Hi, next one for the web shop is a robot vacuum cleaner that also mops and finds its way by lidar. It's for people with hard floors, rugs and pets who won't clean daily themselves. We expect 50,000 a year. It goes out by parcel, so boxed it has to survive 0.8 m drops without anything working loose, and the battery has to stay under 100 Wh so that carriers take it. Customers should be able to empty and clean it without tools. Our returns bench should be able to change the battery with just a screwdriver.

It has to fit under furniture with 110 mm of clearance, be at most 370 mm across (bristles don't count) and weigh at most 4 kg empty. Ratings: 14.4 V, 65 W, 10 kPa of suction, and an hour of cleaning per charge. It carries 0.17 kg of dust, with at least 0.3 litres of room for it, and 0.13 kg of water. It should do at least 0.25 m/s, cross 20 mm door sills, stop at stairs, clean along skirting boards, and keep a wet mop 8 mm off the floor when it meets a rug. It'll hit chair legs all day. Household safety rules apply (IEC 60335-2-2).

The docking station is a separate project and its interfaces are fixed. It charges with 20 V, 1.2 A through two sprung pins at the robot's tail, 48 mm apart and 41.5 mm above the floor. It fills the water through a nozzle 47 mm to the robot's left of the centre line, 64.5 mm up. It empties the dust from below through a 47 x 27 mm mouth, centred 22 mm behind the robot's middle.

# The design

**What the floor, the sill and the parcel ask**

The robot weighs about 3.6 kg empty and 3.9 kg full, or 38 N. A drop of 0.8 m stopped over 20 mm of packing averages 40 g, so the 0.4 kg battery then pushes with about 160 N. The sill is the hardest driving case. A wheel of 35 mm radius on a 20 mm edge has a lever of √(35² − 15²) = 31.6 mm. With 18 N on each wheel that takes 0.57 N m.

**Balancing a round body on three points**

The body is 335 mm across its lip. From nose to tail come caster, battery, roller, dust bin and mops, with the fan and water tank at the tail. The wheels' axle sits 8.2 mm behind the middle. I estimate the centre of mass 15 mm ahead of it when empty, which puts 35 × 15 / 132 = 4 N on the caster. With bin, tank and pads full, about 2 N is left.

An axle at the exact middle would take away 38 × 8.2 = 310 N mm, while the full robot has only 2 × 132 = 260 N mm to spare. It would sit on its tail. A battery at the tail loses for the same reason.

**Wheels that drop but do not crowd the bin**

A motor in line with the axle would reach inward from the tyre, at 105 mm, to about 74 mm. The bin's bay already extends to 82 mm there. So the motor lies on the pivot of a swing arm, and the arm is the gear case. Its 63.4 mm length follows from four spur stages. It drops 23.5 degrees, or 25 mm at the tyre.

The spring's 19 N on a 24 mm horn gives 19 × 24 / 63.4 = 7.2 N at the tyre. This is less than the robot's own load, so on a flat floor the arms rest on their upper stops.

The ratio is 54:1. At 80 rpm the tyre runs at 0.29 m/s. The motor gives roughly 20 mN m per ampere, so the driver's limit of 0.85 A yields 0.85 × 20 × 54 × 0.66 = 0.6 N m, at 0.9 efficiency a stage. That is only 5% over the sill's 0.57 N m, on estimated losses, so the climb isn't shown: the torque must be measured, and the limit raised if it falls short. At this torque the last gear's teeth carry 52 N, about 52 / (4 × 0.8 × 0.33) = 49 MPa. That is close to acetal's limit, so the wheels' gears are glass-filled nylon, with about 100 MPa when damp, except for the motors' pinions. Those and the other drives' moulded gears are acetal.

**Getting dirt from the floor to the bin**

A 158 mm roller turns at 1,200 rpm, driven 8:1. At 0.06 N m it needs 7.5 W, from a 14 W motor. Its housing floats about 5 mm on two trunnions, and the guard's nose rises at 37 degrees so that a rug's edge lifts it. A rubber bellows joins the moving housing to the bin.

Two side brushes reach about 173 mm from the centre line, just past the lip, and bring in dirt from the skirting. Each needs 0.04 N m at 170 rpm, or 0.7 W, from a 2 W motor through 47:1.

The bought 10 kPa fan sits behind the HEPA filter and so handles clean air. It stands on rubber grommets. The bin's underside has a rubber-faced door over a chute that matches the station's mouth. A light spring holds it shut, and the station's suction opens it.

**Lifting a wet mop in no headroom**

Two 120 mm pads turn at 180 rpm. A pad pressed with 3 N, at a mean friction radius of 42 mm and a friction coefficient of 1, needs 0.13 N m. The drive is rated at 0.15 N m.

Lifting the whole drive would need 9.7 mm of free height, but its cap ends less than 1 mm under the top frame. So only a hexagonal spindle slides through its gear, and a crank with 10.4 mm of stroke on a small gear motor raises it. Even 6 N on the crank's 5.2 mm radius is just 0.031 N m, against 0.06 N m rated. The pad's motor lies flat and drives through a worm. Standing on the gearbox, it would reach into the top frame.

**One bumper, two switches, a rigid turret**

The bumper covers the front half. It slides back 4 mm on three pegs and can swing 0.75 degrees about the nose peg, so a knock on a flank works that side's switch. Its lower lip is a separate strip, screwed on from below, which also guides it.

The turret leaves a 9.3 mm scan gap. It stands on 11 ribs, so a blow passes into the top frame all round. Its pillars hide about 18 degrees at each side and 7 behind.

The lid over the bin is only 2.2 mm thick. A hinge in it would be the first thing to break, so the lid lifts off three pairs of magnets.

**What 50,000 a year makes worthwhile**

This volume pays for steel moulds, so nearly every shaped piece is injection moulded, with walls around 2 mm and draft on most faces. The chassis covers the battery's top and sides and is flame-retardant PC-ABS. The bottom cover closes it in below and is of the same grade. That costs more than ordinary ABS, which would feed a fire under the battery. Most covers and housings are ABS, and the infrared sensors' windows are tinted PC.

Tyres are overmoulded on their hubs. Flat seals and pads are die-cut, the worms turned, and the charging contacts stamped. The roller's tube and the scraper are cut from extrusions. Motors, fan, lidar, pump, bearings, sensors and battery are bought.

**Leads, hoses and supply**

The pack is eight 18650 cells: 14.4 × 5.2 = 75 Wh. The main board lies above it. Leads run from the board's edges over the wheel housings and round the bin's bay. Behind the bay, hoses and leads pass outside a fence round each mop's turning flange. The rear wall's leads end in a plug at the tail, and the bumper's in one at the board's front edge, so both skins come off.

**Building it and opening it again**

1. Wheel, brush, roller and mop units are built on the bench.
2. They go into the chassis, followed by duct, tank, fan and main board.
3. Top frame, turret, bin and lid follow, then rear wall and bumper.
4. The robot is turned over for the battery, bottom cover, roller, brushes and mop discs.

The bin lifts out, the pads peel off, and the roller comes out once its guard is unclipped. To change the battery, remove the two brushes (one screw each) and the eight screws of the bottom cover.

**Check against the brief**

- Width: met, 335 mm of 370. Height: met, 99.5 mm of 110. Mass: met by estimate, 3.6 kg of 4.
- Voltage and pack: met, 14.4 V and 75 Wh, under 100.
- One hour: 75 / 65 = 1.15 h on nominal capacity; to be tested.
- 65 W: met only by a limit in the controller, not with everything at full load. Fan, roller, wheels, mops, brushes and pump are rated at 96.5 W together, and the electronics take about 9 W more (5 V × 1.5 A + 3.3 V × 0.5 A), so they can't all run at their ratings at once. The controller slows the fan to hold 65 W, which costs suction: at worst it takes 96.5 + 9 − 65 = 40.5 W off the fan's 45. For the fan's full 45 W it stops the mops and slows the roller instead, as only 20 W are left. With wheels and brushes at their ratings even that isn't enough: 45 + 9 + 16 + 4 = 74 W with the roller at rest, so on a sill the fan slows too.
- 10 kPa: the fan's rating, within 65 W only while the mops stand still, the roller turns slower and the wheels pull lightly; to be tested at the roller.
- Dust: met, about 0.35 litres outside the filter against 0.3. Water: not shown, 0.132 litres by estimate against 0.13. The tank holds 0.14 litres to the brim, but only about 0.126 up to the axis of its overflow valve, which is 4 ml too little. So the valve's inner end reaches past the lid's rim and opens upward, 1.9 mm above the axis, and the level strip reaches as high: 30 cm² × 0.19 cm adds 5.7 ml. That is 1.7 ml more than needed, so how much the station really fills in is to be tested, and the valve and strip must move up if it is too little.
- Speed: met, 0.29 m/s against 0.25.
- 20 mm sills: missed on a square edge, because the lip is 19 mm up. The lip, the chassis's rim above it and the bumper's springs and switches over that rim must rise 2 mm, and the bottom cover's slope must run on up to the lip, so that it takes the edge. Square and rounded sills are then both to be tested, with almost no torque in reserve.
- Stairs: to be tested. The front sensors look down about 24 mm ahead of the caster's roller when it trails, but only 14 mm just after reversing.
- Skirting boards: to be tested.
- Mop lift: not shown for a wet pad; one that doesn't sag keeps 8.5 mm against 8. It is 9.7 mm with the pad level, but the spindle has 0.45 mm of play over the 23 mm of its gear, so the pad's edge can hang 0.45 × 60 / 23 = 1.2 mm lower. A level lift of 9 mm would thus miss by 0.2 mm. With 9.7 mm the crank still has 10.4 − 9.7 = 0.7 mm to spare when the pad is on the floor. How far the wet felt sags beyond the disc is to be tested; if by more than 0.5 mm, the disc must reach further out.
- Station: met for the positions of contacts (48 mm apart, 41.5 up), inlet (47 to the left, 64.5 up) and port (47 x 27, 22 behind the middle). The main board's charger is meant for the 20 V, 1.2 A; charging is to be tested.
- Cleaning without tools: met for bin, filter, roller and pads; missed for the side brushes, which need a screwdriver to come off. Their hubs must snap on instead, with a grip still to be tested. Battery change: met.
- Drops, chair legs and IEC 60335-2-2: to be tested. An insert in the box holds the lid down; the mop discs, which hang on magnets alone, need one too.

Some weak spots stay open. The caster is lightly loaded when everything is full, so the controller must pull away gently. The turret has no bump switch, so the robot can wedge itself under low furniture; it needs one, unless the buyer agrees to go without. A 2 mm strip between the pads is not wiped, so the next lane must overlap it. Surplus water drains on to the left mop; the station's designers must say how much to expect. The roller's driver chip may reach 130 °C at its 2 A limit, an estimate still to be tested; if it nears the chip's 150 °C, it needs more copper or a lower limit.

**Square sills and side brushes: two targets missed**

The higher lip and the snap-on brush hubs are not in the model that follows yet, and both hold up its release. The lip needs a new rim on the chassis, with the bumper's guides, springs and switches laid out afresh. The hubs need a catch that holds on a rug and still lets go by hand.

design.py (build123d, millimetres) builds the pieces and their assembly, and ends with product, the parts list, where each made piece names the folder of its shop programs. Its other words: bodies: what moves as one, the first standing still; joins: how the copies of a body hold; joints: a tree, each at 0 in the pose drawn; stops: copies that meet at the end of a range; couples: gears, screws, belts and cables; followers: pushed along until they touch; rolls: how it runs on the floor; springs: their two ends; cables: drawn only; order: each copy with the way it comes from, and how far; show: about six seconds of the product at work; along: threaded on before the wire is fixed; bends: pressed aside as the other moves; limbs: a latch, tab or flap that bends as part of its piece; yearly: how many are made in a year; spec: the ratings, loads, sizes and flows of such a product; drives: what moves each axis; tools: tool points with their payload. Part 1 of 5:

FILE: design.py
"""Robot vacuum cleaner and mop with lidar. The nose points to -y, so the robot's left is +x."""

import math
from functools import cache

from build123d import *


def polar(r, angle, about=(0, 0)):
    return about[0] + r * math.cos(math.radians(angle)), about[1] + r * math.sin(math.radians(angle))


def both(*spots):
    """Each spot and its mirror image across the robot's middle."""
    return [(side * x, y) for x, y in spots for side in SIDES]


# ---- Mouldings and screws
WALL, RIB, DRAFT, CORNER = 2.0, 1.4, 0.6, 0.8  # corner: the radius in which walls meet
PLAY, TIGHT = 0.2, 0.08  # running clearance a side; interference of a press fit on the diameter
BIG = dict(d=2.9, head=5.5, high=2.4, pilot=2.3, clear=3.2, boss=6.4)  # thread-forming screw ST2.9
SMALL = dict(d=2.2, head=4.2, high=1.8, pilot=1.7, clear=2.5, boss=5.0)  # thread-forming screw ST2.2
TINY = dict(d=1.8, head=3.4, high=1.5, pilot=1.4, boss=4.2)  # thread-forming screw ST1.8
HOOK = dict(thick=1.2, barb=0.7, wide=8.0, long=9.0)  # snap arms, strained by 1.3 % as they go in
CLIP = dict(wide=4.0, high=9.0, play=0.1, room=0.2)  # the arms that hold sensors: width at the barb, least height, play beside a sensor and over it
GLUE = 0.2  # play of a glued seat, on the diameter
GATE_ROOM = 0.7  # over the vestige of a gate
SHUT = 4.0  # degrees by which a face leans where steel shuts on steel
SIDES = (1, -1)  # left, right
lean = lambda high: high * math.tan(math.radians(SHUT))  # how far a shut-off runs aside
slant = lambda high: high * math.tan(math.radians(DRAFT))  # and a drafted wall


def tight(d):
    """The hole in plastic for a pressed pin or bush: it is strained by 0.8 %."""
    return d - min(0.008 * d, TIGHT)


# ---- Body
GROUND_Z = -2.5  # heights count from the body's datum; tyres, caster and roller reach this far under it
LIP_R, WALL_R, BAND_R, EDGE_R = 167.5, 166.0, 163.5, 3.0
BELLY_Z, LIP_Z0, LIP_Z1, GROOVE_Z, DECK_Z = 6.5, 16.5, 24.0, 28.0, 77.0
BELLY_R, BELLY_RIM, BELLY_SLOPE, BELLY_WALL = 132.0, 155.5, 21.0, 2.5
FLOOR_Z0, FLOOR_Z1, FLOOR_SEAT, CHASSIS_R = 18.0, 21.0, 19.0, 157.0  # the chassis plate and the seats of its screws
FRAME_Z0, FRAME_Z1, TOP_R, TRIM_R = 72.0, 74.8, 157.0, 150.0  # top frame, trim and lid
BUMP, BUMPER_END, REAR_START, NOSE_FLAT = 4.0, -3.0, 1.5, 25.0  # the bumper's travel; where it and the rear wall end; half the flat of the nose
NOSE_Y = -math.sqrt(BAND_R**2 - NOSE_FLAT**2)
RIM_SCREW_R = 160.8
STRIP_SCREWS = both(*[polar(RIM_SCREW_R, a) for a in (-76, -47, -27, -9)])
REAR_SCREWS = both(*[polar(RIM_SCREW_R, a) for a in (14, 80)])
REAR_SLACK = 0.6  # each way along the slots for these screws
STRIP_SEAT, STRIP_TOP, FLANGE_Z = 18.4, 20.2, 18.8
NOSE_PEG, END_PEGS, GUIDE_D = (0, -150.5), both((153, -7)), 4.0  # pegs that guide and stop the bumper
YAW = 0.75  # a knock on a flank swings the bumper about the nose peg, which drives that side back on to its switch
sway = lambda y: (y - NOSE_PEG[1]) * math.tan(math.radians(YAW))
WINDOW = dict(base=68.0, top=46.0, z0=28.5, z1=59.0, seam=0.8)  # half widths before rounding
SURROUND = dict(base=76.0, top=49.5, z1=65.0)
BEZEL_X, PANE = 22.0, dict(x=17.5, z0=34.0, z1=53.0, r=3.0, thick=1.0)
BAY = dict(z0=31.5, z1=56.0, x=(22.5, 28.5, 34.5, 41.5), y=(NOSE_Y, -155.0, -154.0, -158.3))
SIDE_WINDOW = dict(y0=-60.0, y1=-14.0, z0=38.0, z1=56.5)
BEACON = dict(x=4.0, y=-160.0, z=75.6)
WALL_SENSOR = dict(x=-155.0, y=(-36.0, -17.0), z=(41.0, 53.5))
BUMPER_SPRING = dict(x=28.0, z=24.2, y0=-157.0, y1=-139.0, d=6.0, wire=0.4)
BUMP_SWITCH, FINGER_Y = (125.0, -78.0), -87.9
VENT_X, VENT_ROWS = [(56 + 12 * k, 65.5 + 12 * k) for k in range(4)], [36 + 5 * k for k in range(6)]  # exhaust slots
CONTACT = dict(x=24.0, wide=16.0, z0=33.0, z1=45.0, thick=0.38, y=163.5)
EYE, REFILL = (14.0, 60.0), (47.0, 62.0)  # x and z of the docking receivers and of the water inlet, whose drips pass the contacts by
RECEIVER = dict(y=162.8, deep=4.0, ear=8.0, thick=1.5)  # a docking receiver's face and depth, and how far over its eye it is screwed on
SPIGOT, GROMMET = dict(y=150.8, long=7.4), dict(bore=4.4, d=9.0, y=152.6, long=4.0)  # the inlet stands out through a rubber seal in the rear wall

# ---- Turret
LIDAR_AT, TURRET_R, TURRET_BORE = (0.0, -62.0), 36.0, 29.5
SCAN_Z, SEAM_Z, TOP_Z = 86.3, 92.0, 97.0
PILLAR = dict(r=32.6, side=4.5, rear=2.0)  # outer radius and half widths
TURRET_EARS, TURRET_RIBS = (0, 180, 270), (25, 65, 90, 115, 205, 245, 295, 335)
TURRET_SCREWS = [polar(39.5, a, LIDAR_AT) for a in TURRET_EARS]
TURRET_FOOT = 70.6

# ---- Underside
CASTER_AT, CASTER_WELL = (0.0, -119.0), 19.5
BRUSH_AT = (102.0, -96.0)
CLIFF_R, CLIFF_ANGLE, CLIFF_SLOT = 148.3, 21.0, (21.0, 6.5, 2.5)
CLIFFS = [((side * x, y), side * a) for x, y, a in ((*polar(CLIFF_R, CLIFF_ANGLE - 90), CLIFF_ANGLE), (149.5, -24, 90)) for side in SIDES]  # middle and heading
CLIFF_BODY = (24.0, 7.0)  # long and wide
CARPET_AT, CARPET_D = (-31.0, -109.0), (10.0, 16.0)  # probe and head
MOP_AT, PAD_D = (61.0, 88.0), 120.0
BELLY_SCREWS = [(24.5, -131), (0, 56), *both((60, -105), (90, -59), (72, 12))]
BELLY_SEAT = 9.2
PORT = dict(x=20.0, y0=18.3, y1=32.3)  # the bin's emptying port

# ---- Top
SPLIT_Y, LID_GAP = -6.5, 1.2
LID_MAGNETS, LID_MAGNET = [*both((136, 4)), (0, 134)], dict(d=6.0, high=2.0, z=72.9, boss=9.0)  # z: the lower face of those in the lid
FINGER_WELL = dict(x0=127.0, x1=146.5, y0=15.0, y1=41.0, floor=66.0, lid=132.0)  # on each side a fingertip reaches under the lid's edge
KEYS, KEY_D = both((11, -126)), 13.0
TRIM_HOOKS = [Pos(side * x, y) * Rot(0, 0, 90 - side * (90 - a)) for x, y, a in ((141, -22, 0), (118, -82, 0), (66, -127, -90)) for side in SIDES]
TRIM_CATCH = FRAME_Z1 - HOOK["long"]

# ---- Motors and gears
CAN_D, SHAFT_D, MOTOR_BOSS, MOTOR_TABS = 24.4, 2.0, 6.4, ((0, 8), (0, -8))
CAN_370, CAN_310 = 30.8, 18.5
FACE_370 = dict(holes=((0, 8.5), (0, -8.5)), d=3, pitch=0.5, clear=3.3, deep=4.5)  # the 370 motor's face: two M3, 17 apart
FACE_310 = dict(holes=((0, 8), (0, -8)), d=2, pitch=0.4, clear=2.3, deep=3.0)  # the 310 motor's: two M2, 16 apart
PINION_WIDE = 3.8
BACKLASH, WEB_DEEP = 0.12, 0.4  # a wheel is cored by this share of its width
THRUST_BOSS, CLUSTER_HUB = 2.0, 4.4  # by how much a cover's boss and a cluster's hub are wider than their pin: the gate lies between the two
BUSH = dict(wheel=(5, 8, 4), brush=(7, 10, 5), small=(3, 6, 4), roller=(10, 13, 3), stub=(4, 7, 3))  # sintered bronze after ISO 2795: bore, outside, length; the roller's is sintered to order

# ---- Wheel module: x from the pivot to the axle, z outward from the robot's middle
WHEEL = dict(r=35.0, z0=105.0, z1=119.0, rim=32.0, lugs=20)
TREAD = (3.2, 4.2)  # from each side of the tyre to its groove, and to the middle row of lugs
WHEEL_M, WHEEL_TEETH, WHEEL_SHIFT = 0.6, (12, 38), 0.3  # pinion and wheel of the first three stages
FINAL_M, FINAL_TEETH, FINAL_SHIFT = 0.8, (17, 29), 0.3  # the last stage
WHEEL_STEP = WHEEL_M * sum(WHEEL_TEETH) / 2
WHEEL_PINS = [(k * WHEEL_STEP, 0) for k in (1, 2, 3)]
ARM = 3 * WHEEL_STEP + FINAL_M * sum(FINAL_TEETH) / 2
PIVOT_Y = -55.2
AXLE_Y = PIVOT_Y + ARM  # behind the middle, so that the caster stays loaded with the tank full
ARM_REST = math.degrees(math.asin(-GROUND_Z / ARM))  # at its upper stop the arm slopes down to the axle
ARM_R, ARM_Z, ARM_DROP = (13.8, 15.0), (121.0, 123.0, 138.3, 140.3), 23.5  # at pivot and axle; floor, inside, cover, outside; degrees
WHEEL_LEVELS, WHEEL_PIN_Z, WHEEL_PIN_LONG = (130.2, 127.5, 123.3), (123.3, 122.0, 119.0), (16, 16, 20)
WHEEL_FACES, FINAL_FACES = (4.8, 2.3), (4.4, 4.2)  # of a cluster's pinion and wheel: the slow stages are the wide ones
ARM_SCREWS, WHEEL_BUSH_Z = [(-8.5, 0), (54, 11.9), (54, -11.9)], WHEEL_LEVELS[2] + FINAL_FACES[0]
LUG = dict(high=24.0, half=3.5, root=-8.5, web=125.2, top=128.0, eye=2.4, post=4.2)  # the horn on which the spring pulls
TRIP = dict(at=(-3.4, 21.5), d=3.0, end=134.5)  # the horn's peg, which presses the drop switch in the last 4 of the wheel's 25 of travel
WHEEL_SPRING = dict(x=126.5, d=6.0, wire=0.8, long=72.0)  # from the horn's eye to behind the post; 19 N, or 7.2 N at the tyre: less than the robot puts on it while it mops
SADDLES = ((117.8, 120.8, -71.5, -39.7, 27.9), (142.7, 145.0, -61.6, 26.2, 8.3))  # x0, x1, y0, y1, bore
ROOF_Z, ROOF_TOP, WHEEL_POSTS = 50.0, 53.0, [(109, -73.5), (126, 30.2), (149, -42)]
WELL = dict(x0=103.3, x1=121.0, y0=-35.0, y1=AXLE_Y + 36.5, arm=AXLE_Y + 17, top=71.5)  # the walls round the tyre reach up to the top frame
DROP_SWITCH, DROP_SEAT, SWITCH_TRAVEL = (137.5, -42.0), ROOF_TOP + 0.8, 10.5

# ---- Side brush: x along the gears, z as in the robot before the tilt
BRUSH_HEADING, BRUSH_TILT, BRUSH_Z, BRUSH_ARM_ANGLE = 32.0, 4.0, 12.0, 11.0
BRUSH_M, BRUSH_TEETH, BRUSH_SHIFT = 0.5, (10, 36), 0.4
BRUSH_STEP = BRUSH_M * sum(BRUSH_TEETH) / 2
BRUSH_PINS, BRUSH_MOTOR = [(2 * BRUSH_STEP, 0), (BRUSH_STEP, 0)], (3 * BRUSH_STEP, 0)
BRUSH_BOX, BRUSH_LEVELS, BRUSH_FACES, BRUSH_PIN_Z = (22.6, 24.2, 35.0, 36.8), (27.1, 24.4), (3.4, 2.2), (23.8, 22.6)
BRUSH_SCREWS, BRUSH_EARS, BRUSH_SEAT, FELT_BORE = [(-13.5, 0), (49.5, 0)], [(17, 16), (17, -16)], 30.0, 6.7
BRUSH_NECK, BRUSH_BUSH_Z = 14.0, (17.0, 30.4)
BRUSH_THRUST = dict(z=BRUSH_BUSH_Z[1] + BUSH["small"][2], play=0.1, relief=1.8)  # the bristles push the shaft's end against the floor of its bush's seat
BRUSH_PATH = ((5.0, 11.9), (12.0, 11.9), (31.0, 4.0), (71.0, -24.5))  # radius and height: root, hub, sleeve's end, tip; the bristles hang free here, and bend flat on a floor
BRUSH_KNEE, BRUSH_ARM, TUFT = 22.0, (5.0, 2.8), (4.0, 1.3, 7.0)  # radius; wide, thick, and the tuft's length inside the arm
BRUSH_SLIT = (1.0, 2.4)  # wide and deep, in the hub's rim between the arms

# ---- Roller: sketches in the robot's (y, z), drawn along x
ROLLER_Y, ROLLER_R, ROLLER_HALF, ROLLER_TWIST, ROLLER_ANGLE = -26.0, 20.0, 79.0, 50.0, 13.0
ROLLER_Z = GROUND_Z + ROLLER_R
FLOAT = dict(x0=89.6, x1=95.0, y=22.0, z=25.0, pin=5.0, swing=(-2.5, 3.8), lug=20.0, recess=1.2)
CHAMBER = dict(x=86.0, end=88.5, inside=(22.0, 13.5), outside=(24.3, 15.2), foot=6.0)
MOUTH, BELLOWS_LONG = dict(x=32.0, z0=34.0, z1=46.0), 7.1  # the bin bends its lip back by 1
ROLLER_TEETH, ROLLER_FACES, ROLLER_TUBE, ROLLER_NECK = (48, 20, 40), (3.5, 2.1), (20.0, 2.0), 16.4
ROLLER_THRUST = 0.4  # the height of the cover's boss, against which the cluster runs
ROLLER_SOCKET, ROLLER_COLLAR = ROLLER_HALF + 4.5, 8.0  # the face of the output gear's socket, and the collar that bears on it as the twisted blades push the roller along
ROLLER_STEP = WHEEL_M * (WHEEL_TEETH[0] + ROLLER_TEETH[0]) / 2
ROLLER_AT, ROLLER_MOTOR = (ROLLER_Y, ROLLER_Z), (ROLLER_Y, ROLLER_Z + 35.2)
ROLLER_PIN = (ROLLER_Y + math.sqrt(ROLLER_STEP**2 - ((ROLLER_MOTOR[1] - ROLLER_Z) / 2) ** 2), (ROLLER_Z + ROLLER_MOTOR[1]) / 2)
ROLLER_BOX, ROLLER_LUGS, ROLLER_SCREW = (88.5, 90.1, 96.6, 98.2), [(-40, ROLLER_Z + 26), (-8, ROLLER_Z + 32)], (-10.5, ROLLER_Z - 9)
GUARD = dict(z0=1.0, z1=2.8, x=98.0, y=27.0, opening=14.5, hooks=45.0)
SCRAPER = dict(x=84.0, foot=8.0, thick=1.2, rake=2.4, lip=0.8, z=GROUND_Z + 0.4)  # a rubber lip behind the opening, which trails just over the floor
GUARD_CATCH = {-1: 21.0, 1: 13.5}  # front and rear
RAMP = dict(y=-42.0, angle=37.0, seat=10.0, top=11.2)  # the guard's nose rises past the belly, so that the edge of a rug lifts the roller

# ---- Mop drive: x from the spindle along the motor
MOP_HEADINGS, MOP_TEETH, WORM_STARTS, WORM_D, MOP_LIFT = (0.0, 195.0), (20, 16, 40), 2, 8.0, 10.4  # all gear cases are packed with plastics grease
MOP_PIN = (WHEEL_M * (MOP_TEETH[1] + MOP_TEETH[2]) / 2, 0)
WORM_HELIX = math.degrees(math.asin(WORM_STARTS * WHEEL_M / WORM_D))
WORM_M = WHEEL_M / math.cos(math.radians(WORM_HELIX))  # along the worm's axis; square to the teeth it is the hob's
WORM_Y, WORM_Z, WORM_X, MOP_MOTOR_X = -(WORM_M * MOP_TEETH[0] + WORM_D) / 2, 35.5, (13.1, 22.5), 26.2
WORM_BEARING = dict(x=9.2, d=5.0, wide=2.5)  # MR52: it carries the end of the motor's shaft and takes the worm's thrust
MOP_SCREWS, MOP_CAP_SCREWS = [(-11.6, -13), (15, 11), (44, 7.2), (44, -27.2)], [(30, -14), (52, -17)]
MOP_ROOF, MOP_BEARINGS, SPINDLE_FLATS, WORM_WHEEL_FACES = 50.0, (22.6, 40.6), 9.0, (5.7, 3.9)
CRANK = dict(y=-3.0, z=55.0, face=22.0, pin=4.0)
SPINDLE_Z = (17.2, CRANK["z"] + MOP_LIFT / 2 + CRANK["pin"] / 2, 29.2)  # foot, flange, ledge under the magnet
FLANGE = dict(r=11.0, top=SPINDLE_Z[1] + 2.2)  # on the spindle's head: the crank lifts it
MOP_STOP = dict(bore=7.4, d=10.4, z=FLANGE["top"] + 0.1)  # a ring under the cap meets the flange before the lift sensor does
MOP_FENCE = dict(bore=2 * FLANGE["r"] + 2, d=26.6, top=64.0, gap=(-65, 35))  # keeps hoses and leads off the turning flange; between these angles the crank reaches in
MOP_MAGNET, THRUST = (5.0, 5.0), dict(washer=0.3, ball=6.0)
BALL_Z = SPINDLE_Z[2] + MOP_MAGNET[1] + THRUST["washer"] + 2.8
MOP_CAP = dict(thin=1.8, thick=3.2, knee=22.0)  # it reaches out from its screws over the spring, and tapers from the knee to its tip
MOP_CAP_Z, DISC_Z, PAD_Z, PAD_HOLE = 68.0, GROUND_Z + 14.7, (GROUND_Z + 9.7, GROUND_Z + 13.7), 28.0  # the crank has 0.7 to spare when the pad is on the floor

# ---- Caster
CASTER = dict(r=11.0, end=8.2, wide=19.0, trail=5.0, fork=18.5, sole=3.6, notch=12.0, roof=29.0, top=41.0)  # notch: so high the fork's rim is open before the roller
CASTER_Z = GROUND_Z + CASTER["r"]
TAIL, TAIL_SCREWS = dict(y=158.0, z=GROUND_Z + 10.5, r=5.0, wide=10.0, pin=16.0), both((11, 140))  # the roller that catches the tail on a threshold

# ---- Inside
CLIPPED = FLOOR_Z1 + CLIP["high"]  # the top of what is clipped on to the chassis
BATTERY = dict(x=67.5, y=-78.0, half=19.0, z0=10.1, z1=47.6)  # eight 18650 cells take 130.4 x 36.8 x 36.8; the protection board lies at one end
PACK_SOCKET = dict(at=(30.5, -108.5), x=6.0, y=5.0, z0=24.0, z1=41.0, ears=32.0, deep=7.0)  # Micro-Fit 3.0, 2 x 3: it faces down, and is reached with the bottom cover off
PACK_LEAD, PACK_SCREWS = 54.0, [(PACK_SOCKET["at"][0] + side * 9, PACK_SOCKET["at"][1]) for side in SIDES]
REAR_SOCKET = dict(x=-42.0, half=7.0, y0=134.0, y1=143.0, high=CLIP["high"], deep=5.0)  # takes the rear wall's leads before the wall is pushed home
BIN = dict(x=79.6, y0=4.5, y1=67.5, top=70.4, lid=71.8, wall=1.8, chamfer=2.0)
BIN_SLOPE = math.tan(math.radians(0.5))
BIN_LEAN = (BIN["top"] - FLOOR_Z1) * BIN_SLOPE
BIN_HINGE = dict(x=58.0, y=71.0, z=68.0, r=2.4, lug=7.6, toe=5.0, pin=16.0, open=119.0)  # two knuckles behind the bin
BIN_LATCH = dict(half=7.0, y=1.1, thick=1.2, barb=0.8, catch=61.5, tip=55.8, pressed=6.0)  # 7 N of a thumb on its tail frees the lid, and strains it by 1.3 %
BIN_FLAP = dict(x=34.0, top=50.0, long=17.0, glued=4.0, thick=0.5)  # hangs inside the inlet, so that no dirt falls back
DOOR = dict(y=14.5, z=17.1, r=2.1, thick=1.6, seal=0.5, land=2.0, pin=40.0, lug=2.6, open=50.0)  # the station's suction draws it open
DOOR_FACE = FLOOR_Z1 - DOOR["seal"]  # faced with rubber, which the fan's suction presses on to the port
DOOR_SPRING = dict(wire=0.5, r=1.55, turns=12, pitch=0.55, leg=9.5, rise=24.0, preload=60.0)  # holds 0.5 N on the door, four times what a full bin puts on it
BIN_MAGNET = (-73.0, 46.0)  # the bin's sensor sees it through the bay's wall
BIN_SENSOR_AT, BIN_SENSOR = (-BIN["x"] - 6.6, BIN_MAGNET[1]), (5.6, 8.0)  # it stands between the bay's wall and a post
FILTER = dict(x=45.0, y0=51.1, y1=63.1, top=68.8, seal=4.0, land=5.0, window=34.0, z0=31.0, z1=57.0)
DUCT = dict(x=41.5, y0=70.2, y1=81.0, top=64.0, low=36.0, r=21.0, gasket=4.0, mat=2.0, sunk=1.4)
FAN_AT, FAN_Z, FAN_INLET, FAN_EAR_R, FAN_EAR_ANGLES, FAN_SEAT = (-18.0, 114.0), 38.0, 28.0, 36.0, (-35, 75, 170), 42.0
FAN_MOUNT = dict(bore=4.0, groove=6.0, d=8.0, high=6.0)  # a rubber grommet in each ear
FAN_SCREW = dict(head=7.0, shoulder=5.4, thread=7.0)  # its shoulder seats on the post, so that it is tight when the grommet is squeezed by a tenth
FAN_POSTS, DUCT_SCREWS = [polar(FAN_EAR_R, a, FAN_AT) for a in FAN_EAR_ANGLES], [(24, 84), polar(24, 150, FAN_AT)]
TANK, TANK_SCREWS, TANK_OUTLET = dict(x=17.0, y=104.0, r=157.0, top=70.0, wall=1.6), [(28, 142), (92, 112)], (100.0, 60.0)
TANK_OVERFLOW, LEVEL_X = (27.0, 65.5), 42.0  # the station fills until the level sensor answers; what comes beyond that drains on to the left mop
TANK_VENT, PUMP_SLEEVE = (60.0, 120.0), (19.4, 22.6, 12.0)  # bore, outside, length
PUMP_AT, SPEAKER_AT, NOZZLES = (138.0, 47.5), (-137.2, 43.5), [(36, 97), (-80, 115), (27, 97)]  # the third nozzle takes the tank's overflow
SPEAKER_D, SPEAKER_FLATS = 26.0, 24.0
SPEAKER_HOLES = [SPEAKER_AT, *[polar(7, 60 * k, SPEAKER_AT) for k in range(6)]]  # through the chassis and the bottom cover
PUMP_TOP, PUMP_PORTS = 35.0, [(0, 5), (-4.5, -2.5), (4.5, -2.5)]  # inlet and two outlets
FRAME_POSTS, FRAME_SEAT = [*both((46, -112), (88, -82), (93, 46), (135, 68)), (7, 152)], 56.0
BOARD_Z, BOARD_T, BOARD_POSTS = 51.0, 1.6, both((37, -127), (78.5, -62))
BUTTON_BOARD, BUTTON_SCREWS = dict(x=27.5, y0=-138.0, y1=-113.0, z=65.0), both((24, -126))
LINK_AT, LINK_Z, LINK_SCREWS = (-70.0, -32.0), 66.6, [(-26, 0), (26, 0)]
CAMERA = dict(x=17.0, y0=-149.0, y1=-139.0, z0=34.0, z1=53.0, lenses=((-9.5, 45.5), (0, 45.5)))
LASER_X, LASER_Y, LASER_WIDE, LASER_TOP, BRACKET_SCREWS = 32.0, -146.0, 8.0, 50.0, both((19, -132.5))
FRAME_GATE, TANK_GATE = (30.0, -14.0), (55.0, 122.0)  # trim and chassis are relieved over the vestiges of these
GATE_PIP = (0, 44, BELLY_SEAT + 1.8)  # the end of the post that takes the sprue
SKIRT_Z, SIDE_WALL = 13.4, dict(r=160.6, top=71.0, arcs=((1.5, 11), (18, 53)))
WEBS = [(81.5, 102, 36.6, 38.5), (81.5, 119, 54, 55.9), (69, 114, -71.2, -69.3), (20.4, 44, -119.5, -117.6)]  # x0, x1, y0, y1 on both sides
EXHAUST_WALL = (120.8, 123.2)
STAY = dict(angle=30.0, inner=146.0, thick=1.9)  # a web that stands square to each side wall
KEELS = [(69, 126, -71.3, -69.5), (74.6, 76.4, -112, -55), (40.5, 42.3, -128, -98), (20.4, 74, -119.9, -118.1), (24.5, 83, 14.5, 16.3), (48, 49.8, 8, 15)]  # the same under the plate
LIDAR_POCKET, LIDAR_FLOOR, LIDAR_EAR = 43.0, 59.0, 67.0
LIDAR_DRAIN = (8.5, -23.5)  # behind the main board, over the roller's opening
LIDAR_SCREWS = [polar(36, 45 + 90 * k, LIDAR_AT) for k in range(4)]

# ---- Sockets on the boards: x, y, heading
PLUGS = {f"{hand} {name}": (side * x, y, a) for side, hand in zip(SIDES, ("left", "right")) for name, x, y, a in (
    ("mop", 97, -65, 90), ("sense", 98.5, -89.5, 90), ("wheel", 62, -58, 0), ("brush", 89, -95, 0), ("front", 26, -130, 0))}
PLUGS |= {"battery": (53, -124.6, 180), "roller": (87, -59, 90), "water": (86, -71, 0), "fan": (-65, -93.5, 0), "dock": (50, -102, 0), "link": (-36, -103, 0),
          "speaker": (-87, -56, 0), "bin": (-87, -70, 0), "carpet": (-49, -130, 0), "camera": (0, -128.5, 0), "bumper": (-13, -130.2, 0)}
CORE_AT, CORE_SIZE, ANTENNA_PLUG = (-10.0, -108.0), 30.0, (-15, -88.5)  # the Linux module
BUTTON_PLUG, LINK_PLUGS = (-14, -116.6, 180), {"main": (-13, -2, 0), "buttons": (1.5, -2, 0), "lidar": (14, -2, 0)}


# ======================================================================== sketches and features


def outline(*corners):
    """A polygon; a third number rounds that corner."""
    with BuildSketch() as sketch:
        Polygon(*[c[:2] for c in corners], align=None)
        for x, y, r in (c for c in corners if len(c) > 2 and c[2]):
            fillet(sketch.vertices().sort_by_distance((x, y, 0))[0], r)
    return sketch.sketch


def rect(x0, x1, y0, y1, r=0):
    (x0, x1), (y0, y1) = sorted((x0, x1)), sorted((y0, y1))
    with BuildSketch() as sketch:
        with Locations(((x0 + x1) / 2, (y0 + y1) / 2)):
            RectangleRounded(x1 - x0, y1 - y0, r) if r else Rectangle(x1 - x0, y1 - y0)
    return sketch.sketch


def discs(d, *spots):
    with BuildSketch() as sketch:
        with Locations(*[tuple(s) for s in spots or [(0, 0)]]):
            Circle(d / 2)
    return sketch.sketch


def slot(a, b, d):
    with BuildSketch() as sketch:
        SlotCenterPoint(((a[0] + b[0]) / 2, (a[1] + b[1]) / 2), tuple(b), d)
    return sketch.sketch


def hexagon(flats):
    with BuildSketch() as sketch:
        RegularPolygon(flats / 2, 6, major_radius=False)
    return sketch.sketch


def grown(sketch, by):
    with BuildSketch() as new:
        add(sketch)
        offset(amount=by)
    return new.sketch


def prism(sketch, start, end, draft=DRAFT, on=Plane.XY):
    """A sketch, or several, drawn from one height to another; its sides lean in by the draft on the way."""
    solids, base = [], Plane((0, 0, start), z_dir=(0, 0, 1 if end > start else -1))
    for face in (f for s in (sketch if isinstance(sketch, list) else [sketch]) for f in s.faces()):
        solid = Solid.extrude(Pos(0, 0, start) * face, Vector(0, 0, end - start))
        if draft:
            solid = solid.draft([f for f in solid.faces() if abs(f.normal_at().Z) < 0.5], base, draft)
        solids.append(solid.moved(on.location))
    return solids


def pad(sketch, start, end, draft=DRAFT, on=Plane.XY):
    add(prism(sketch, start, end, draft, on))


def pocket(sketch, mouth, floor, draft=DRAFT, on=Plane.XY):
    add(prism(sketch, mouth, floor, draft, on), mode=Mode.SUBTRACT)


def turned(*profile, at=(0, 0)):
    """A solid of revolution about a vertical axis, from (radius, height) corners."""
    return Solid.revolve((Plane.XZ * outline(*profile)).face(), 360, Axis.Z).moved(Pos(*at))


def blend(builder, floor, r, way=1):
    """Rounds the inside corners in which walls rise from a floor, or with way = -1 hang from a roof."""
    faces = builder.faces()
    flat = [f for f in faces if abs(f.center().Z - floor) < 0.001 and f.normal_at().Z * way > 0.999]
    walls = {e for f in faces if (f.center().Z - floor) * way > r / 2 for e in f.edges()}
    fillet([e for f in flat for e in f.edges() if e in walls], r)


def bores(d, spots, mouth, floor, lead=0.3, land=None):
    """Cored holes with a lead-in. A seat is straight for the length `land` above its floor; what is deeper than 5.5 has draft about its mean size."""
    way, deep, slope = math.copysign(1, floor - mouth), abs(floor - mouth), math.tan(math.radians(DRAFT))
    taper = deep * slope * 0.6 if deep > 5.5 else 0
    wall = [(d / 2 + 6 * (deep - land) * slope, mouth + way * lead), (d / 2, floor - way * land), (d / 2, floor)] if land else [(d / 2 + taper, mouth + way * lead), (d / 2 - taper, floor)]
    add([turned((0, mouth), (wall[0][0] + lead, mouth), *wall, (0, floor), at=s) for s in spots], mode=Mode.SUBTRACT)


def bosses(screw, spots, root, top, deep=9.0, under=None):
    """Screw bosses; tall ones are cored from the other face of the wall, at the height `under`."""
    way = math.copysign(1, top - root)
    pad(discs(screw["boss"] + 2 * abs(top - root) * math.tan(math.radians(DRAFT)), *spots), root, top)
    bores(screw["pilot"], spots, top, top - way * deep)
    if under is not None:
        pocket(discs(screw["boss"] - 2.6, *spots), under, top - way * (deep + 1.6))


def cups(screw, spots, face, seat, floor=1.8):
    """Sunk seats for screw heads: from the outer face to the seat, with a floor and a clearance hole."""
    way, mouth = math.copysign(1, seat - face), screw["head"] + 0.7 + 2 * abs(seat - face) * math.tan(math.radians(DRAFT))
    pad(discs(mouth + 3.2, *spots), face + way * 1.0, seat + way * floor)
    pocket(discs(mouth, *spots), face - way * 0.01, seat)
    pocket(discs(screw["clear"], *spots), seat, seat + way * floor, 0)


ALONG_X = Plane.YZ  # sketches in (y, z), drawn along +x
FORWARD = Plane.XZ  # sketches in (x, z), drawn along -y
FAR = 200


def hook(root, catch, place, ramp=1.0):
    """A snap arm behind x = 0, from z = root to a barb that faces +x. With ramp = 1 it lets go at 45 degrees; with 0 it locks."""
    t, barb, half, way = HOOK["thick"], HOOK["barb"], HOOK["wide"] / 2, math.copysign(1, catch - root)
    crest = catch + way * barb * ramp
    tip = crest + way * 2.0
    side = outline((0, root), (0, catch), (barb, crest), (barb, crest + way * 0.3), (-0.1, tip), (0.15 - t, tip), (-t - 0.1, root))
    return (prism(side, -half, half, 0, FORWARD)[0] & prism(rect(-5, 5, -half, half), root, tip)[0]).moved(place)


def clip_wedge(catch, wide, low, high, back):
    """It narrows toward a clip's barb, so that the steel which forms the barb shuts on leaning faces."""
    wider = lean(catch - low)
    half = wide / 2 + wider
    return prism(rect(-9, HOOK["barb"] + wider, -half, half), low, high, SHUT)[0] & prism(rect(-back - slant(catch - low), 9, -9, 9), low, high)[0]


def clip_pair(place, across, top, wide=CLIP["wide"]):
    """Two clips that face each other along x, for a part of this width and with its top at this height."""
    return [(place * Rot(0, 0, turn) * Pos(-across / 2 - CLIP["play"], 0), top + CLIP["room"], wide) for turn in (0, 180)]


def clips(seats, under, floor):
    """Snap arms that stand on a floor, each at a window through it; seats: (place, height of the catch, width)."""
    t, barb = HOOK["thick"], HOOK["barb"]
    side = lambda catch: outline((0, floor), (0, catch), (2, catch), (2, catch + 0.3), (barb - lean(0.3), catch + 0.3), (-0.2, catch + 2), (0.1 - t, catch + 2), (0.1 - t - 1.5 * slant(catch + 2 - floor), floor))
    add([(prism(side(catch), -9, 9, 0, FORWARD)[0] & clip_wedge(catch, wide, floor, catch + 2, 2 * t)).moved(place) for place, catch, wide in seats])
    add([clip_wedge(catch, wide, under, catch, 0).moved(place) for place, catch, wide in seats], mode=Mode.SUBTRACT)


def clip_steel(seats, under):
    return [clip_wedge(catch, wide, under - 1, catch + 0.2, 0.5).moved(place) for place, catch, wide in seats]


# ======================================================================== skin


def drum(inset=0.0):
    """The body's outer wall with its rounded top edge, or the room behind it."""
    r = WALL_R - inset
    if not inset:
        return turned((0, FLOOR_Z1), (r, FLOOR_Z1), (r, DECK_Z, EDGE_R), (0, DECK_Z))
    return turned((0, 10), (r, 10), (r, DECK_Z - inset, EDGE_R - inset), (140, DECK_Z - inset + 1.2), (0, DECK_Z - inset + 1.2))


def band_plan(inset=0.0):
    """The sunk band seen from above: round, with the flat of the nose."""
    return discs(2 * (BAND_R - inset)) & rect(-FAR, FAR, NOSE_Y + inset, FAR)


def outside_band(inset=0.0):
    return prism(discs(2 * FAR) - band_plan(inset), 0, 100, 0)[0]


def trapezoid(by=0.0):
    w = WINDOW
    shape = outline((-w["base"], w["z0"], 2), (w["base"], w["z0"], 2), (w["top"], w["z1"], 9), (-w["top"], w["z1"], 9))
    return grown(shape, by) if by else shape


def surround(by=0.0):
    """The groove above the lip, which rises round the window."""
    s = SURROUND
    half = [(FAR, 5), (FAR, GROOVE_Z + by), (s["base"] + by / 2, GROOVE_Z + by, 8 - by), (s["top"] + by / 2, s["z1"] + by, 9 + by)]
    return outline(*half, *[(-c[0], *c[1:]) for c in half[::-1]])


def side_window(by=0.0):
    w = SIDE_WINDOW
    return rect(w["y0"] - by, w["y1"] + by, w["z0"] - by, w["z1"] + by, 3 + by)


def rim_bosses(spots, foot):
    """Bosses inside the wall, run out into it along y so that the inner slide draws."""
    plan = [slot(s, (s[0], s[1] + math.copysign(20, s[1])), SMALL["boss"]) & discs(2 * BAND_R - 0.6) for s in spots]
    pad(plan, foot, foot + 8, 0)
    bores(SMALL["pilot"], spots, foot, foot + 6.5)


def make_bumper():
    ledge = turned((BAND_R - 3, LIP_Z1 - 1.8), (LIP_R - WALL - PLAY, LIP_Z1 - 1.8), (LIP_R - WALL - PLAY, LIP_Z1), (BAND_R - 3, LIP_Z1))
    spring = BUMPER_SPRING
    with BuildPart() as bumper:
        add(drum())
        add(prism(surround(), 0, FAR, 0, FORWARD)[0] & outside_band(), mode=Mode.SUBTRACT)
        pocket(rect(-FAR, FAR, BUMPER_END, FAR), 0, 100, 0)
        step = [e for e in bumper.edges() if e.center().Y < -10 and GROOVE_Z - 0.1 < e.center().Z < SURROUND["z1"] + 0.1
                and all(abs(math.hypot(*tuple(e @ t)[:2]) - WALL_R) < 0.01 for t in (0, 0.5, 1))]
        chamfer(step, 1.2)
        add(ledge)
        add(drum(WALL) - (prism(surround(WALL), -10, FAR, 0, FORWARD)[0] & outside_band(WALL)), mode=Mode.SUBTRACT)
        pocket([rect(-FAR, FAR, BUMPER_END, FAR), discs(2 * (TRIM_R + BUMP + 0.5))], 0, 100, 0)
        pocket(trapezoid(0.1), 140, FAR, 0, FORWARD)
        add(prism(trapezoid(0.1 + WINDOW["seam"]), 140, FAR, 0, FORWARD)[0] & outside_band(0.5), mode=Mode.SUBTRACT)  # a sunk seam runs round the window
        pocket(side_window(0.1), -140, -FAR, 0, ALONG_X)
        add(prism(side_window(2.6), -140, -FAR, 0, ALONG_X)[0] - prism(discs(2 * WALL_R - 1.2), 0, 100, 0)[0], mode=Mode.SUBTRACT)
        pocket(rect(-BEACON["x"], BEACON["x"], -FAR, BEACON["y"], 1), DECK_Z + 1, BEACON["z"], 0)
        pocket(discs(2.4, (0, BEACON["y"] - 2.4)), DECK_Z, 73, 0)
        rim_bosses(STRIP_SCREWS, STRIP_TOP)
        seats = both((spring["x"], spring["z"]))
        pad(discs(spring["d"], *seats), -spring["y0"], 160.3, -1, FORWARD)  # spring seats
        pad(discs(4.2, *seats), -spring["y0"], -spring["y0"] - 4, 3, FORWARD)
        for side in SIDES:  # fingers that work the switches
            x = side * (BUMP_SWITCH[0] + 4.8)
            pad(rect(x - 1.4, x + 1.4, FINGER_Y, -130) & discs(2 * BAND_R - 2), 22.2, 25.6, 0)
    return bumper.part


def peg_windows(by=0.0):
    """Where the pegs go in the lip strip: a slot at the nose, and at each end a window that lets it sway."""
    r = GUIDE_D / 2 + by
    return [rect(x - r - PLAY - sway(y), x + r + PLAY + sway(y), y - BUMP - r, y + r, r) for x, y in (NOSE_PEG, *END_PEGS)]


def make_lip_strip():
    inner = CHASSIS_R - 2
    with BuildPart() as strip:
        with BuildSketch(Plane.XZ):
            add(outline((inner, LIP_Z0), (LIP_R, LIP_Z0, 1), (LIP_R - 0.08, LIP_Z1), (LIP_R - WALL, LIP_Z1), (LIP_R - WALL - 0.1, FLANGE_Z, 0.5), (inner, FLANGE_Z)))
        revolve(axis=Axis.Z)
        pad(peg_windows(2.5), FLANGE_Z, LIP_Z0, 0)
        pocket(rect(-FAR, FAR, BUMPER_END, FAR), 0, 100, 0)
        pocket(peg_windows(), 10, 30, 0)
        cups(SMALL, STRIP_SCREWS, LIP_Z0, STRIP_SEAT, STRIP_TOP - STRIP_SEAT)
    return strip.part


def vents():
    return [rect(side * x0, side * x1, z - 1.2, z + 1.2, 1.1) for side in SIDES for x0, x1 in VENT_X for z in VENT_ROWS]


def make_rear_wall():
    c, inner, seat = CONTACT, WALL_R - WALL, LIP_R - WALL
    with BuildPart() as wall:
        with BuildSketch(Plane.XZ):
            add(outline((seat, LIP_Z0), (LIP_R, LIP_Z0, 1), (LIP_R - 0.08, LIP_Z1), (BAND_R, LIP_Z1 + 0.2), (BAND_R, GROOVE_Z), (WALL_R - 1.2, GROOVE_Z + 0.1), (WALL_R, GROOVE_Z + 1.2),
                        (WALL_R, DECK_Z, EDGE_R), (TRIM_R + 0.5, DECK_Z), (TRIM_R + 0.5, DECK_Z - WALL + 0.4), (inner, DECK_Z - WALL - 0.2, 1), (inner, GROOVE_Z + WALL + 0.2),
                        (BAND_R - WALL, GROOVE_Z + WALL), (BAND_R - WALL, LIP_Z1 - WALL), (seat - 0.1, LIP_Z1 - WALL)))
        revolve(axis=Axis.Z)
        pocket(rect(-FAR, FAR, -FAR, REAR_START), 0, 100, 0)
        rim_bosses(REAR_SCREWS, FLOOR_Z1)
        for side in SIDES:  # flat lands for the charging contacts, and slots for their legs
            x0, x1 = side * c["x"] - c["wide"] / 2, side * c["x"] + c["wide"] / 2
            pad(rect(x0 - 2.5, x1 + 2.5, c["y"] - 3.4, FAR) & discs(2 * WALL_R - 0.4), c["z0"] - 2.5, c["z1"] + 2.5, 0)
            pocket(rect(x0 - 0.5, x1 + 0.5, c["z0"] - 0.5, c["z1"] + 0.5), -FAR, -c["y"] + 1.4, 0, FORWARD)
            pocket([rect(x0 + 3.9, x1 - 3.9, z - 0.2 * way, z + 1.2 * way) for z, way in ((c["z0"], 1), (c["z1"], -1))], -FAR, -140, 0, FORWARD)
        ears, face = both((EYE[0], EYE[1] + RECEIVER["ear"])), RECEIVER["y"] - RECEIVER["deep"]
        pad(discs(SMALL["boss"], *ears), -inner, -face, DRAFT, FORWARD)
        pocket(discs(SMALL["pilot"], *ears), -face, -face - 5.3, 0, FORWARD)
        g = GROMMET
        add(prism(discs(g["d"] + 3.2, REFILL), -g["y"], -FAR, 0, FORWARD)[0] & prism(discs(2 * WALL_R - 1), 0, 100, 0)[0])
        pocket(discs(g["d"] - 0.4, REFILL), -g["y"], -g["y"] - g["long"], 0, FORWARD)
        pocket(vents() + [discs(5, *both(EYE)), discs(7, REFILL)], -100, -FAR, 0, FORWARD)
    return wall.part


def bay_plan(side, back=0.0):
    points = [(side * x, y + back) for x, y in zip(BAY["x"], BAY["y"])]
    (x0, y0), (x1, y1) = points[0], points[-1]
    return outline((x0 - side * back, -170), (x0 - side * back, y0), *points[1:-1], (x1 + side * back, y1), (x1 + side * back, -170))


def pane_outline(by=0.0):
    return rect(-PANE["x"] - by, PANE["x"] + by, PANE["z0"] - by, PANE["z1"] + by, PANE["r"] + by)


def make_front_window():
    layer = lambda a, b: prism(band_plan(a) - band_plan(b), 0, 100, 0)[0]
    through = lambda sketch: prism(sketch, 120, FAR, 0, FORWARD)[0]
    with BuildPart() as window:
        add(through(trapezoid()) & layer(0, WALL + 0.1))
        add(through(trapezoid(2) - trapezoid(-1.2) - [rect(s * 24.5, s * 42.5, 20, STRIP_TOP + 8.2) for s in SIDES]) & layer(WALL, WALL + 1.4))  # glue flange
        for side in SIDES:
            rows = lambda by: rect(-FAR, FAR, BAY["z0"] - by, BAY["z1"] + by)
            add(prism(bay_plan(side, 1.7) & band_plan(0.5), 0, 100, 0)[0] & prism(rows(1.5), -NOSE_Y, 140, 1, FORWARD)[0])
            add(prism(bay_plan(side), 0, 100, 0)[0] & prism(rows(0), -NOSE_Y + 1, 140, 1, FORWARD)[0], mode=Mode.SUBTRACT)
        pocket(pane_outline(0.1), -NOSE_Y + 1, -NOSE_Y - PANE["thick"] - 0.2, 0, FORWARD)
        pocket(pane_outline(-1.5), 150, FAR, 0, FORWARD)
        pocket([rect(side * BEZEL_X, side * (BEZEL_X + 1), z0, z1) for side in SIDES for z0, z1 in ((20, BAY["z0"] + 0.5), (BAY["z1"] - 0.5, 70))], -NOSE_Y + 1, -NOSE_Y - 0.4, 0, FORWARD)
    return window.part


def make_camera_pane():
    with BuildPart() as pane:
        pad(pane_outline(), -NOSE_Y - PANE["thick"] - 0.2, -NOSE_Y - 0.2, 0, FORWARD)
    return pane.part


def make_wall_window():
    ring = lambda r0, r1: prism(discs(2 * r1) - discs(2 * r0), 0, 100, 0)[0]
    through = lambda sketch: prism(sketch, -120, -FAR, 0, ALONG_X)[0]
    with BuildPart() as window:
        add(through(side_window()) & ring(WALL_R - WALL - 0.4, WALL_R - 0.4))
        add(through(side_window(2) - side_window(-1.2)) & ring(WALL_R - WALL - 1.4, WALL_R - WALL))  # glue flange
    return window.part


def make_beacon_window():
    with BuildPart() as window:
        pad(rect(-BEACON["x"] + 0.1, BEACON["x"] - 0.1, -FAR, BEACON["y"] - 0.1, 0.9), BEACON["z"], DECK_Z, 0)
        add(drum(), mode=Mode.INTERSECT)
        pad(discs(2.3, (0, BEACON["y"] - 2.4)), BEACON["z"], 74, 0)  # light pipe
    return window.part


def belly(lift=0.0):
    """All that lies above the underside, raised by lift."""
    rise = (FAR - BELLY_R) * math.tan(math.radians(BELLY_SLOPE))
    solid = turned((0, BELLY_Z + lift), (BELLY_R, BELLY_Z + lift, 20), (FAR, BELLY_Z + lift + rise), (FAR, 60), (0, 60))
    return solid.cut(*[turned((0, lift), (54, lift), (18, 14 + lift), (0, 14 + lift), at=s) for s in both(BRUSH_AT)])  # dishes for the brushes


def belly_plan():
    return (discs(2 * BELLY_RIM) & rect(-FAR, FAR, -FAR, MOP_AT[1] + 10)) - discs(PAD_D + 4, *both(MOP_AT)) - rect(-20, 20, MOP_AT[1] - 23, FAR)


def cliff_plan(long, wide, r):
    return [Pos(*at) * Rot(0, 0, a) * rect(-long / 2, long / 2, -wide / 2, wide / 2, r) for at, a in CLIFFS]


def chute(by=0.0):
    """The shaft from the bin's door down to the underside, on which the station seals."""
    return rect(-PORT["x"] - 3.5 - by, PORT["x"] + 3.5 + by, DOOR["y"] - 5.5 - by, PORT["y1"] + 3.5 + by, 4 + by)


def make_bottom_cover():
    top, inside = LIP_Z0 - PLAY, BELLY_Z + BELLY_WALL
    wheel = lambda s: outline(*[(s * x, y, r) for x, y, r in ((103.5, WELL["y0"], 2), (120, WELL["y0"], 1), (120, -50, 2), (142.7, -50, 3), (142.7, AXLE_Y + 16, 5), (120.5, AXLE_Y + 16, 1), (120.5, AXLE_Y + 32.5, 2), (103.5, AXLE_Y + 32.5, 2))])
    with BuildPart() as cover:
        pad(belly_plan(), top, 0)
        add(belly(BELLY_WALL) - prism(discs(PAD_D + 8, *both(MOP_AT)) + rect(-20, 20, MOP_AT[1] - 23 - WALL, MOP_AT[1]), 0, 30)[0], mode=Mode.SUBTRACT)  # a skirt stays round the mops
        pad([rect(s * 26.5, s * 98, y, y + RIB) for s in SIDES for y in (4.6, 17)], inside, inside + 3)  # ribs
        pad(chute(WALL + 0.4), inside, BELLY_SEAT + 1.8, 0)  # the screws draw it on to the chassis' chute
        pad([rect(s * FLOAT["x0"], s * FLOAT["x1"], FLOAT["y"] - 1.3, FLOAT["y"] + 1.3) for s in SIDES], inside, FLOAT["z"] - FLOAT["pin"] / 2 - PLAY)
        add(belly(), mode=Mode.INTERSECT)
        cups(BIG, BELLY_SCREWS, BELLY_Z + 0.9, BELLY_SEAT)
        pocket(discs(BIG["head"] + 0.8, *BELLY_SCREWS), 0, BELLY_Z + 1, 0)
        pocket([wheel(1), wheel(-1), rect(-100.5, 100.5, ROLLER_Y - 28.5, ROLLER_Y + 29.5, 3), discs(2 * CASTER_WELL, CASTER_AT), discs(24, *both(BRUSH_AT)), discs(11, CARPET_AT),
                chute(), discs(3, *SPEAKER_HOLES), *cliff_plan(*CLIFF_SLOT)], 0, 30, 0)
    return cover.part

def make_cliff_window():
    """About the robot's axis, as if it lay under the nose."""
    long, wide, r = CLIFF_SLOT
    plan = lambda by: rect(-long / 2 - by, long / 2 + by, -CLIFF_R - wide / 2 - by, -CLIFF_R + wide / 2 + by, r + by)
    with BuildPart() as window:
        add(prism(plan(-0.05), LIP_Z0 - PLAY, 0, 0.5)[0] & belly(0.2))
        add(prism(plan(-1.2), LIP_Z0 - PLAY, 0)[0] & belly(1.4), mode=Mode.SUBTRACT)
    return window.part


def make_turret_frame():
    """About the lidar's axis."""
    p, inner, feet = PILLAR, TURRET_BORE - 1, [(x - LIDAR_AT[0], y - LIDAR_AT[1]) for x, y in TURRET_SCREWS]
    with BuildPart() as frame:
        with BuildSketch(Plane.XZ):
            add(outline((inner, SCAN_Z), (TURRET_R, SCAN_Z + 0.1), (TURRET_R - 0.06, SEAM_Z - 0.4), (TURRET_R - 0.4, SEAM_Z), (TURRET_R - 1.6, SEAM_Z), (TURRET_R - 1.6, SEAM_Z - 2.9), (TURRET_R - 1.7, SCAN_Z + 1.8, 0.3), (inner, SCAN_Z + 1.8)))
            add(outline((inner, DECK_Z), (TURRET_R, DECK_Z - 0.1), (TURRET_R, TURRET_FOOT), (TURRET_R - 1.8, TURRET_FOOT), (TURRET_R - 1.9, DECK_Z - 1.9, CORNER), (inner, DECK_Z - 1.9)))
        revolve(axis=Axis.Z)
        waist = lambda r: [(r + 1.2, DECK_Z - 0.5), (r + 1.2, DECK_Z), (r, DECK_Z + 0.4, 1), (r, SCAN_Z - 0.4, 1), (r + 1.2, SCAN_Z), (r + 1.2, SCAN_Z + 0.5)]
        posts = turned(*waist(p["r"]), (inner, SCAN_Z + 0.5), (inner, DECK_Z - 0.5))
        for plan in (rect(-40, 40, -p["side"], p["side"]), outline((-p["rear"], 20), (p["rear"], 20), (p["rear"] - 0.4, 40), (0.4 - p["rear"], 40))):
            add(posts & prism(plan, 0, 100, 0)[0])
        pad([slot((x * 0.9, y * 0.9), (x, y), 6) - discs(2 * TURRET_R - 2) for x, y in feet], TURRET_FOOT, TURRET_FOOT + 1.8, 0)
        pocket(discs(SMALL["clear"], *feet), 60, 80, 0)
        pocket(discs(2 * TURRET_BORE), TURRET_FOOT, SEAM_Z)
    return frame.part


def make_turret_cap():
    """About the lidar's axis."""
    spigot = TURRET_R - 1.6 - GLUE / 2
    with BuildPart() as cap:
        with BuildSketch(Plane.XZ):
            add(outline((0, TOP_Z), (TURRET_R - 0.05, TOP_Z, 0.5), (TURRET_R, SEAM_Z + 0.4), (TURRET_R - 0.4, SEAM_Z), (spigot, SEAM_Z), (spigot, SEAM_Z - 2.9), (spigot - 0.4, SEAM_Z - 3.5),
                        (spigot - 1.8, SEAM_Z - 3.5), (spigot - 1.9, TOP_Z - WALL, 1), (0, TOP_Z - WALL)))
        revolve(axis=Axis.Z)
    return cap.part


def make_front_trim():
    with BuildPart() as trim:
        pad(discs(2 * TRIM_R) & rect(-FAR, FAR, -FAR, SPLIT_Y), FRAME_Z1, DECK_Z, 1)
        pocket([discs(2 * TURRET_R + 0.5, LIDAR_AT), discs(KEY_D + 0.5, *KEYS)], 60, 80, 0)
        pocket(discs(8, FRAME_GATE), FRAME_Z1, FRAME_Z1 + GATE_ROOM, 0)
        add([hook(FRAME_Z1, TRIM_CATCH, place) for place in TRIM_HOOKS])
    return trim.part


def make_lid():
    m, w = LID_MAGNET, FINGER_WELL
    with BuildPart() as lid:
        pad((discs(2 * TRIM_R) & rect(-FAR, FAR, SPLIT_Y + LID_GAP, FAR)) - [rect(s * w["lid"], s * FAR, w["y0"] + 1, w["y1"] - 1, 5) for s in SIDES], FRAME_Z1, DECK_Z, 1)
        pad(discs(m["boss"], *LID_MAGNETS), FRAME_Z1, m["z"], 3)  # these locate it in the frame
        bores(m["d"] + GLUE, LID_MAGNETS, m["z"], m["z"] + m["high"], 0.1)
    return lid.part


# ======================================================================== gears and motors


@cache
def teeth(module, count, shift=0.0):
    """An involute spur gear, 20 degrees, with a tooth on +x."""
    pitch, alpha = module * count / 2, math.radians(20)
    base, tip, root = pitch * math.cos(alpha), pitch + module * (1 + shift), pitch - module * (1.25 - shift)
    involute = lambda a: math.tan(a) - a
    thick = math.pi * module / 2 + 2 * shift * module * math.tan(alpha) - BACKLASH / 2
    half = lambda r: math.degrees(thick / (2 * pitch) + involute(alpha) - involute(math.acos(min(base / r, 1))))
    low = base if base > root + 0.05 else root
    flank, edges = (low, (low + tip) / 2, tip), []
    for k in range(count):
        at = lambda r, way, k=k: Vector(*polar(r, 360 * k / count + way * half(r)))
        edges += [Edge.make_three_point_arc(*[at(r, -1) for r in flank]), Edge.make_line(at(tip, -1), at(tip, 1)), Edge.make_three_point_arc(*[at(r, 1) for r in flank[::-1]]),
                  Edge.make_line(at(root, 1), at(root, -1, k + 1))]
        if low > root:
            edges += [Edge.make_line(at(root, way), at(low, way)) for way in (1, -1)]
    return Face(Wire(edges))


def meshed(angle, count, at, other_count, other_at):
    """The angle at which another gear's teeth fall into this one's."""
    toward = math.degrees(math.atan2(other_at[1] - at[1], other_at[0] - at[0]))
    return toward + 180 + 180 / other_count - (angle - toward) * count / other_count


def web(root, hub, face, deep):
    """Cores a gear's web between hub and rim."""
    pocket(discs(2 * root - 2.6) - discs(hub), face, face + deep, 2)


def cluster_gear(module, pinion, wheel, shifts, faces, pin, pinion_module=None):
    """A pinion from z = 0 with its wheel above it, running on a steel pin."""
    with BuildPart() as gear:
        pad(teeth(pinion_module or module, pinion, shifts[0]), 0, faces[0], 0)
        pad(teeth(module, wheel, shifts[1]), faces[0], sum(faces), 0)
        web(module * (wheel / 2 - 1.25 + shifts[1]), pin + CLUSTER_HUB, sum(faces), -faces[1] * WEB_DEEP)
        pocket(discs(pin + 0.2), -1, 20, 0)
    return gear.part


def motor_pinion(module, count, shift, wide):
    with BuildPart() as pinion:
        pad(teeth(module, count, shift), 0, wide, 0)
        bores(SHAFT_D - TIGHT / 2, [(0, 0)], 0, wide, 0.2)
    return pinion.part


def make_motor(long, face, encoder=False):
    """The can of a 370 or 310 motor: face on z = 0, shaft to +z."""
    with BuildPart() as can:
        add(turned((0, 1.5), (MOTOR_BOSS / 2, 1.5), (MOTOR_BOSS / 2, 0), (CAN_D / 2, 0, 0.8), (CAN_D / 2, -long, 0.4), (0, -long)))
        if encoder:
            pad(discs(CAN_D - 2), -long, -long - 1, 0)
        else:
            pad([rect(-1, 1, y - 0.25, y + 0.25) for _, y in MOTOR_TABS], -long, -long - 3.5, 0)
        pocket(discs(SHAFT_D + 0.06), 2, -long - 2 if encoder else 2 - long, 0)
        pocket(discs(face["d"], *face["holes"]), 0, -face["deep"], 0)
    return can.part


def motor_seat(face):
    """The holes for a motor's boss and screws."""
    return discs(MOTOR_BOSS + 0.1) + discs(face["clear"], *face["holes"])


def make_motor_shaft(long, out, encoder=False):
    with BuildPart() as shaft:
        pad(discs(SHAFT_D), -long - 2 if encoder else 2.1 - long, out, 0)
        if encoder:
            pad(discs(7), -long - 1.2, -long - 3.4, 0)  # ring magnet
    return shaft.part


def make_ring(bore, outside, wide):
    """A bearing ring, bush, washer or coil spring, standing on z = 0."""
    with BuildPart() as ring:
        pad(discs(outside) - discs(bore), 0, wide, 0)
    return ring.part


def make_bush(kind):
    bore, outside, long = BUSH[kind]
    return make_ring(bore + 0.03, outside, long)


def bush_seat(kind, at, mouth, way):
    """A blind seat with a shoulder for a pressed bush."""
    _, outside, long = BUSH[kind]
    bores(tight(outside), [at], mouth, mouth + way * long, land=2.5)


def make_pin(d, long):
    with BuildPart() as pin:
        Cylinder(d / 2, long, align=(Align.CENTER, Align.CENTER, Align.MIN))
        chamfer(pin.edges().filter_by(GeomType.CIRCLE), 0.2)
    return pin.part


def make_screw(d, long, head, high, point):
    """A pan head screw with a cross recess: the head bears on z = 0."""
    with BuildPart() as screw:
        add(turned((0, high), (head / 3, high), (head / 2, high * 0.55), (head / 2, 0), (d / 2, 0), (d / 2, point - long), (d / 2 - point / 2, -long), (0, -long)))
        pocket([rect(-head / 4, head / 4, -d / 10, d / 10) + rect(-d / 10, d / 10, -head / 4, head / 4)], high, high * 0.4, 0)
    return screw.part


SWITCH_HINGE, SWITCH_HOLE, SWITCH_HIGH = (-5.4, 5.3, 2.9), 3.25, 5.8


def switch_holes(at):
    """The inboard hole takes a screw, the outboard one a peg."""
    return [(at[0] + way * math.copysign(SWITCH_HOLE, at[0]), at[1]) for way in (-1, 1)]


def switch_seat(at, top):
    screw, peg = switch_holes(at)
    pad(discs(1.85, peg), top, top + 4, 0)
    bores(TINY["pilot"], [screw], top, top - 4.4, 0.1)


def make_switch_case():
    """Subminiature microswitch 13 x 6, lying on z = 0 with its lever to +y."""
    with BuildPart() as case:
        pad(rect(-6.4, 6.4, -1.5, 5, 0.4), 0, SWITCH_HIGH, 0)
        pad([rect(x - 0.25, x + 0.25, -5, -1.5) for x in (-5.08, 0, 5.08)], 2.3, 3.5, 0)
        pocket(discs(2, *both((SWITCH_HOLE, 0))), 0, SWITCH_HIGH, 0)
        pocket(discs(1.3, SWITCH_HINGE[:2]), 1.2, 4.6, 0)
    return case.part


def make_switch_lever():
    """About its hinge, lying along +x."""
    with BuildPart() as lever:
        pad(discs(1.2) + rect(0, 10.8, -0.15, 0.15), -1.6, 1.6, 0)
    return lever.part


# ======================================================================== wheel modules


def arm_plan(inset=0.0):
    (a, b), flare = [r - inset for r in ARM_R], math.degrees(math.asin((ARM_R[1] - ARM_R[0]) / ARM))
    with BuildSketch() as plan:
        with BuildLine():
            up, down = [[polar(r, way * (90 + flare), (x, 0)) for r, x in ((a, 0), (b, ARM))] for way in (1, -1)]
            Line(*up), Line(*down)
            ThreePointArc(up[0], (-a, 0), down[0]), ThreePointArc(up[1], (ARM + b, 0), down[1])
        make_face()
    return plan.sketch


def upright(side):
    """The horn stands plumb while the arm slopes."""
    return Rot(0, 0, side * ARM_REST)


def horn_hollow(side):
    """The horn is a channel, open toward the tyre; only its web runs on to the eye."""
    root, half, eye = LUG["root"] + 1.6, LUG["half"] - 1.6, LUG["high"] - 4.5
    corners = [(root + 1, 14.6), (half, 14.6), (half, eye), (8, eye), (8, 32), (-10, 32), (-10, eye), (root + 3, eye)]
    return prism(upright(side) * outline(*[(x, side * y) for x, y in corners][::side]), ARM_Z[0], LUG["web"], SHUT)[0]
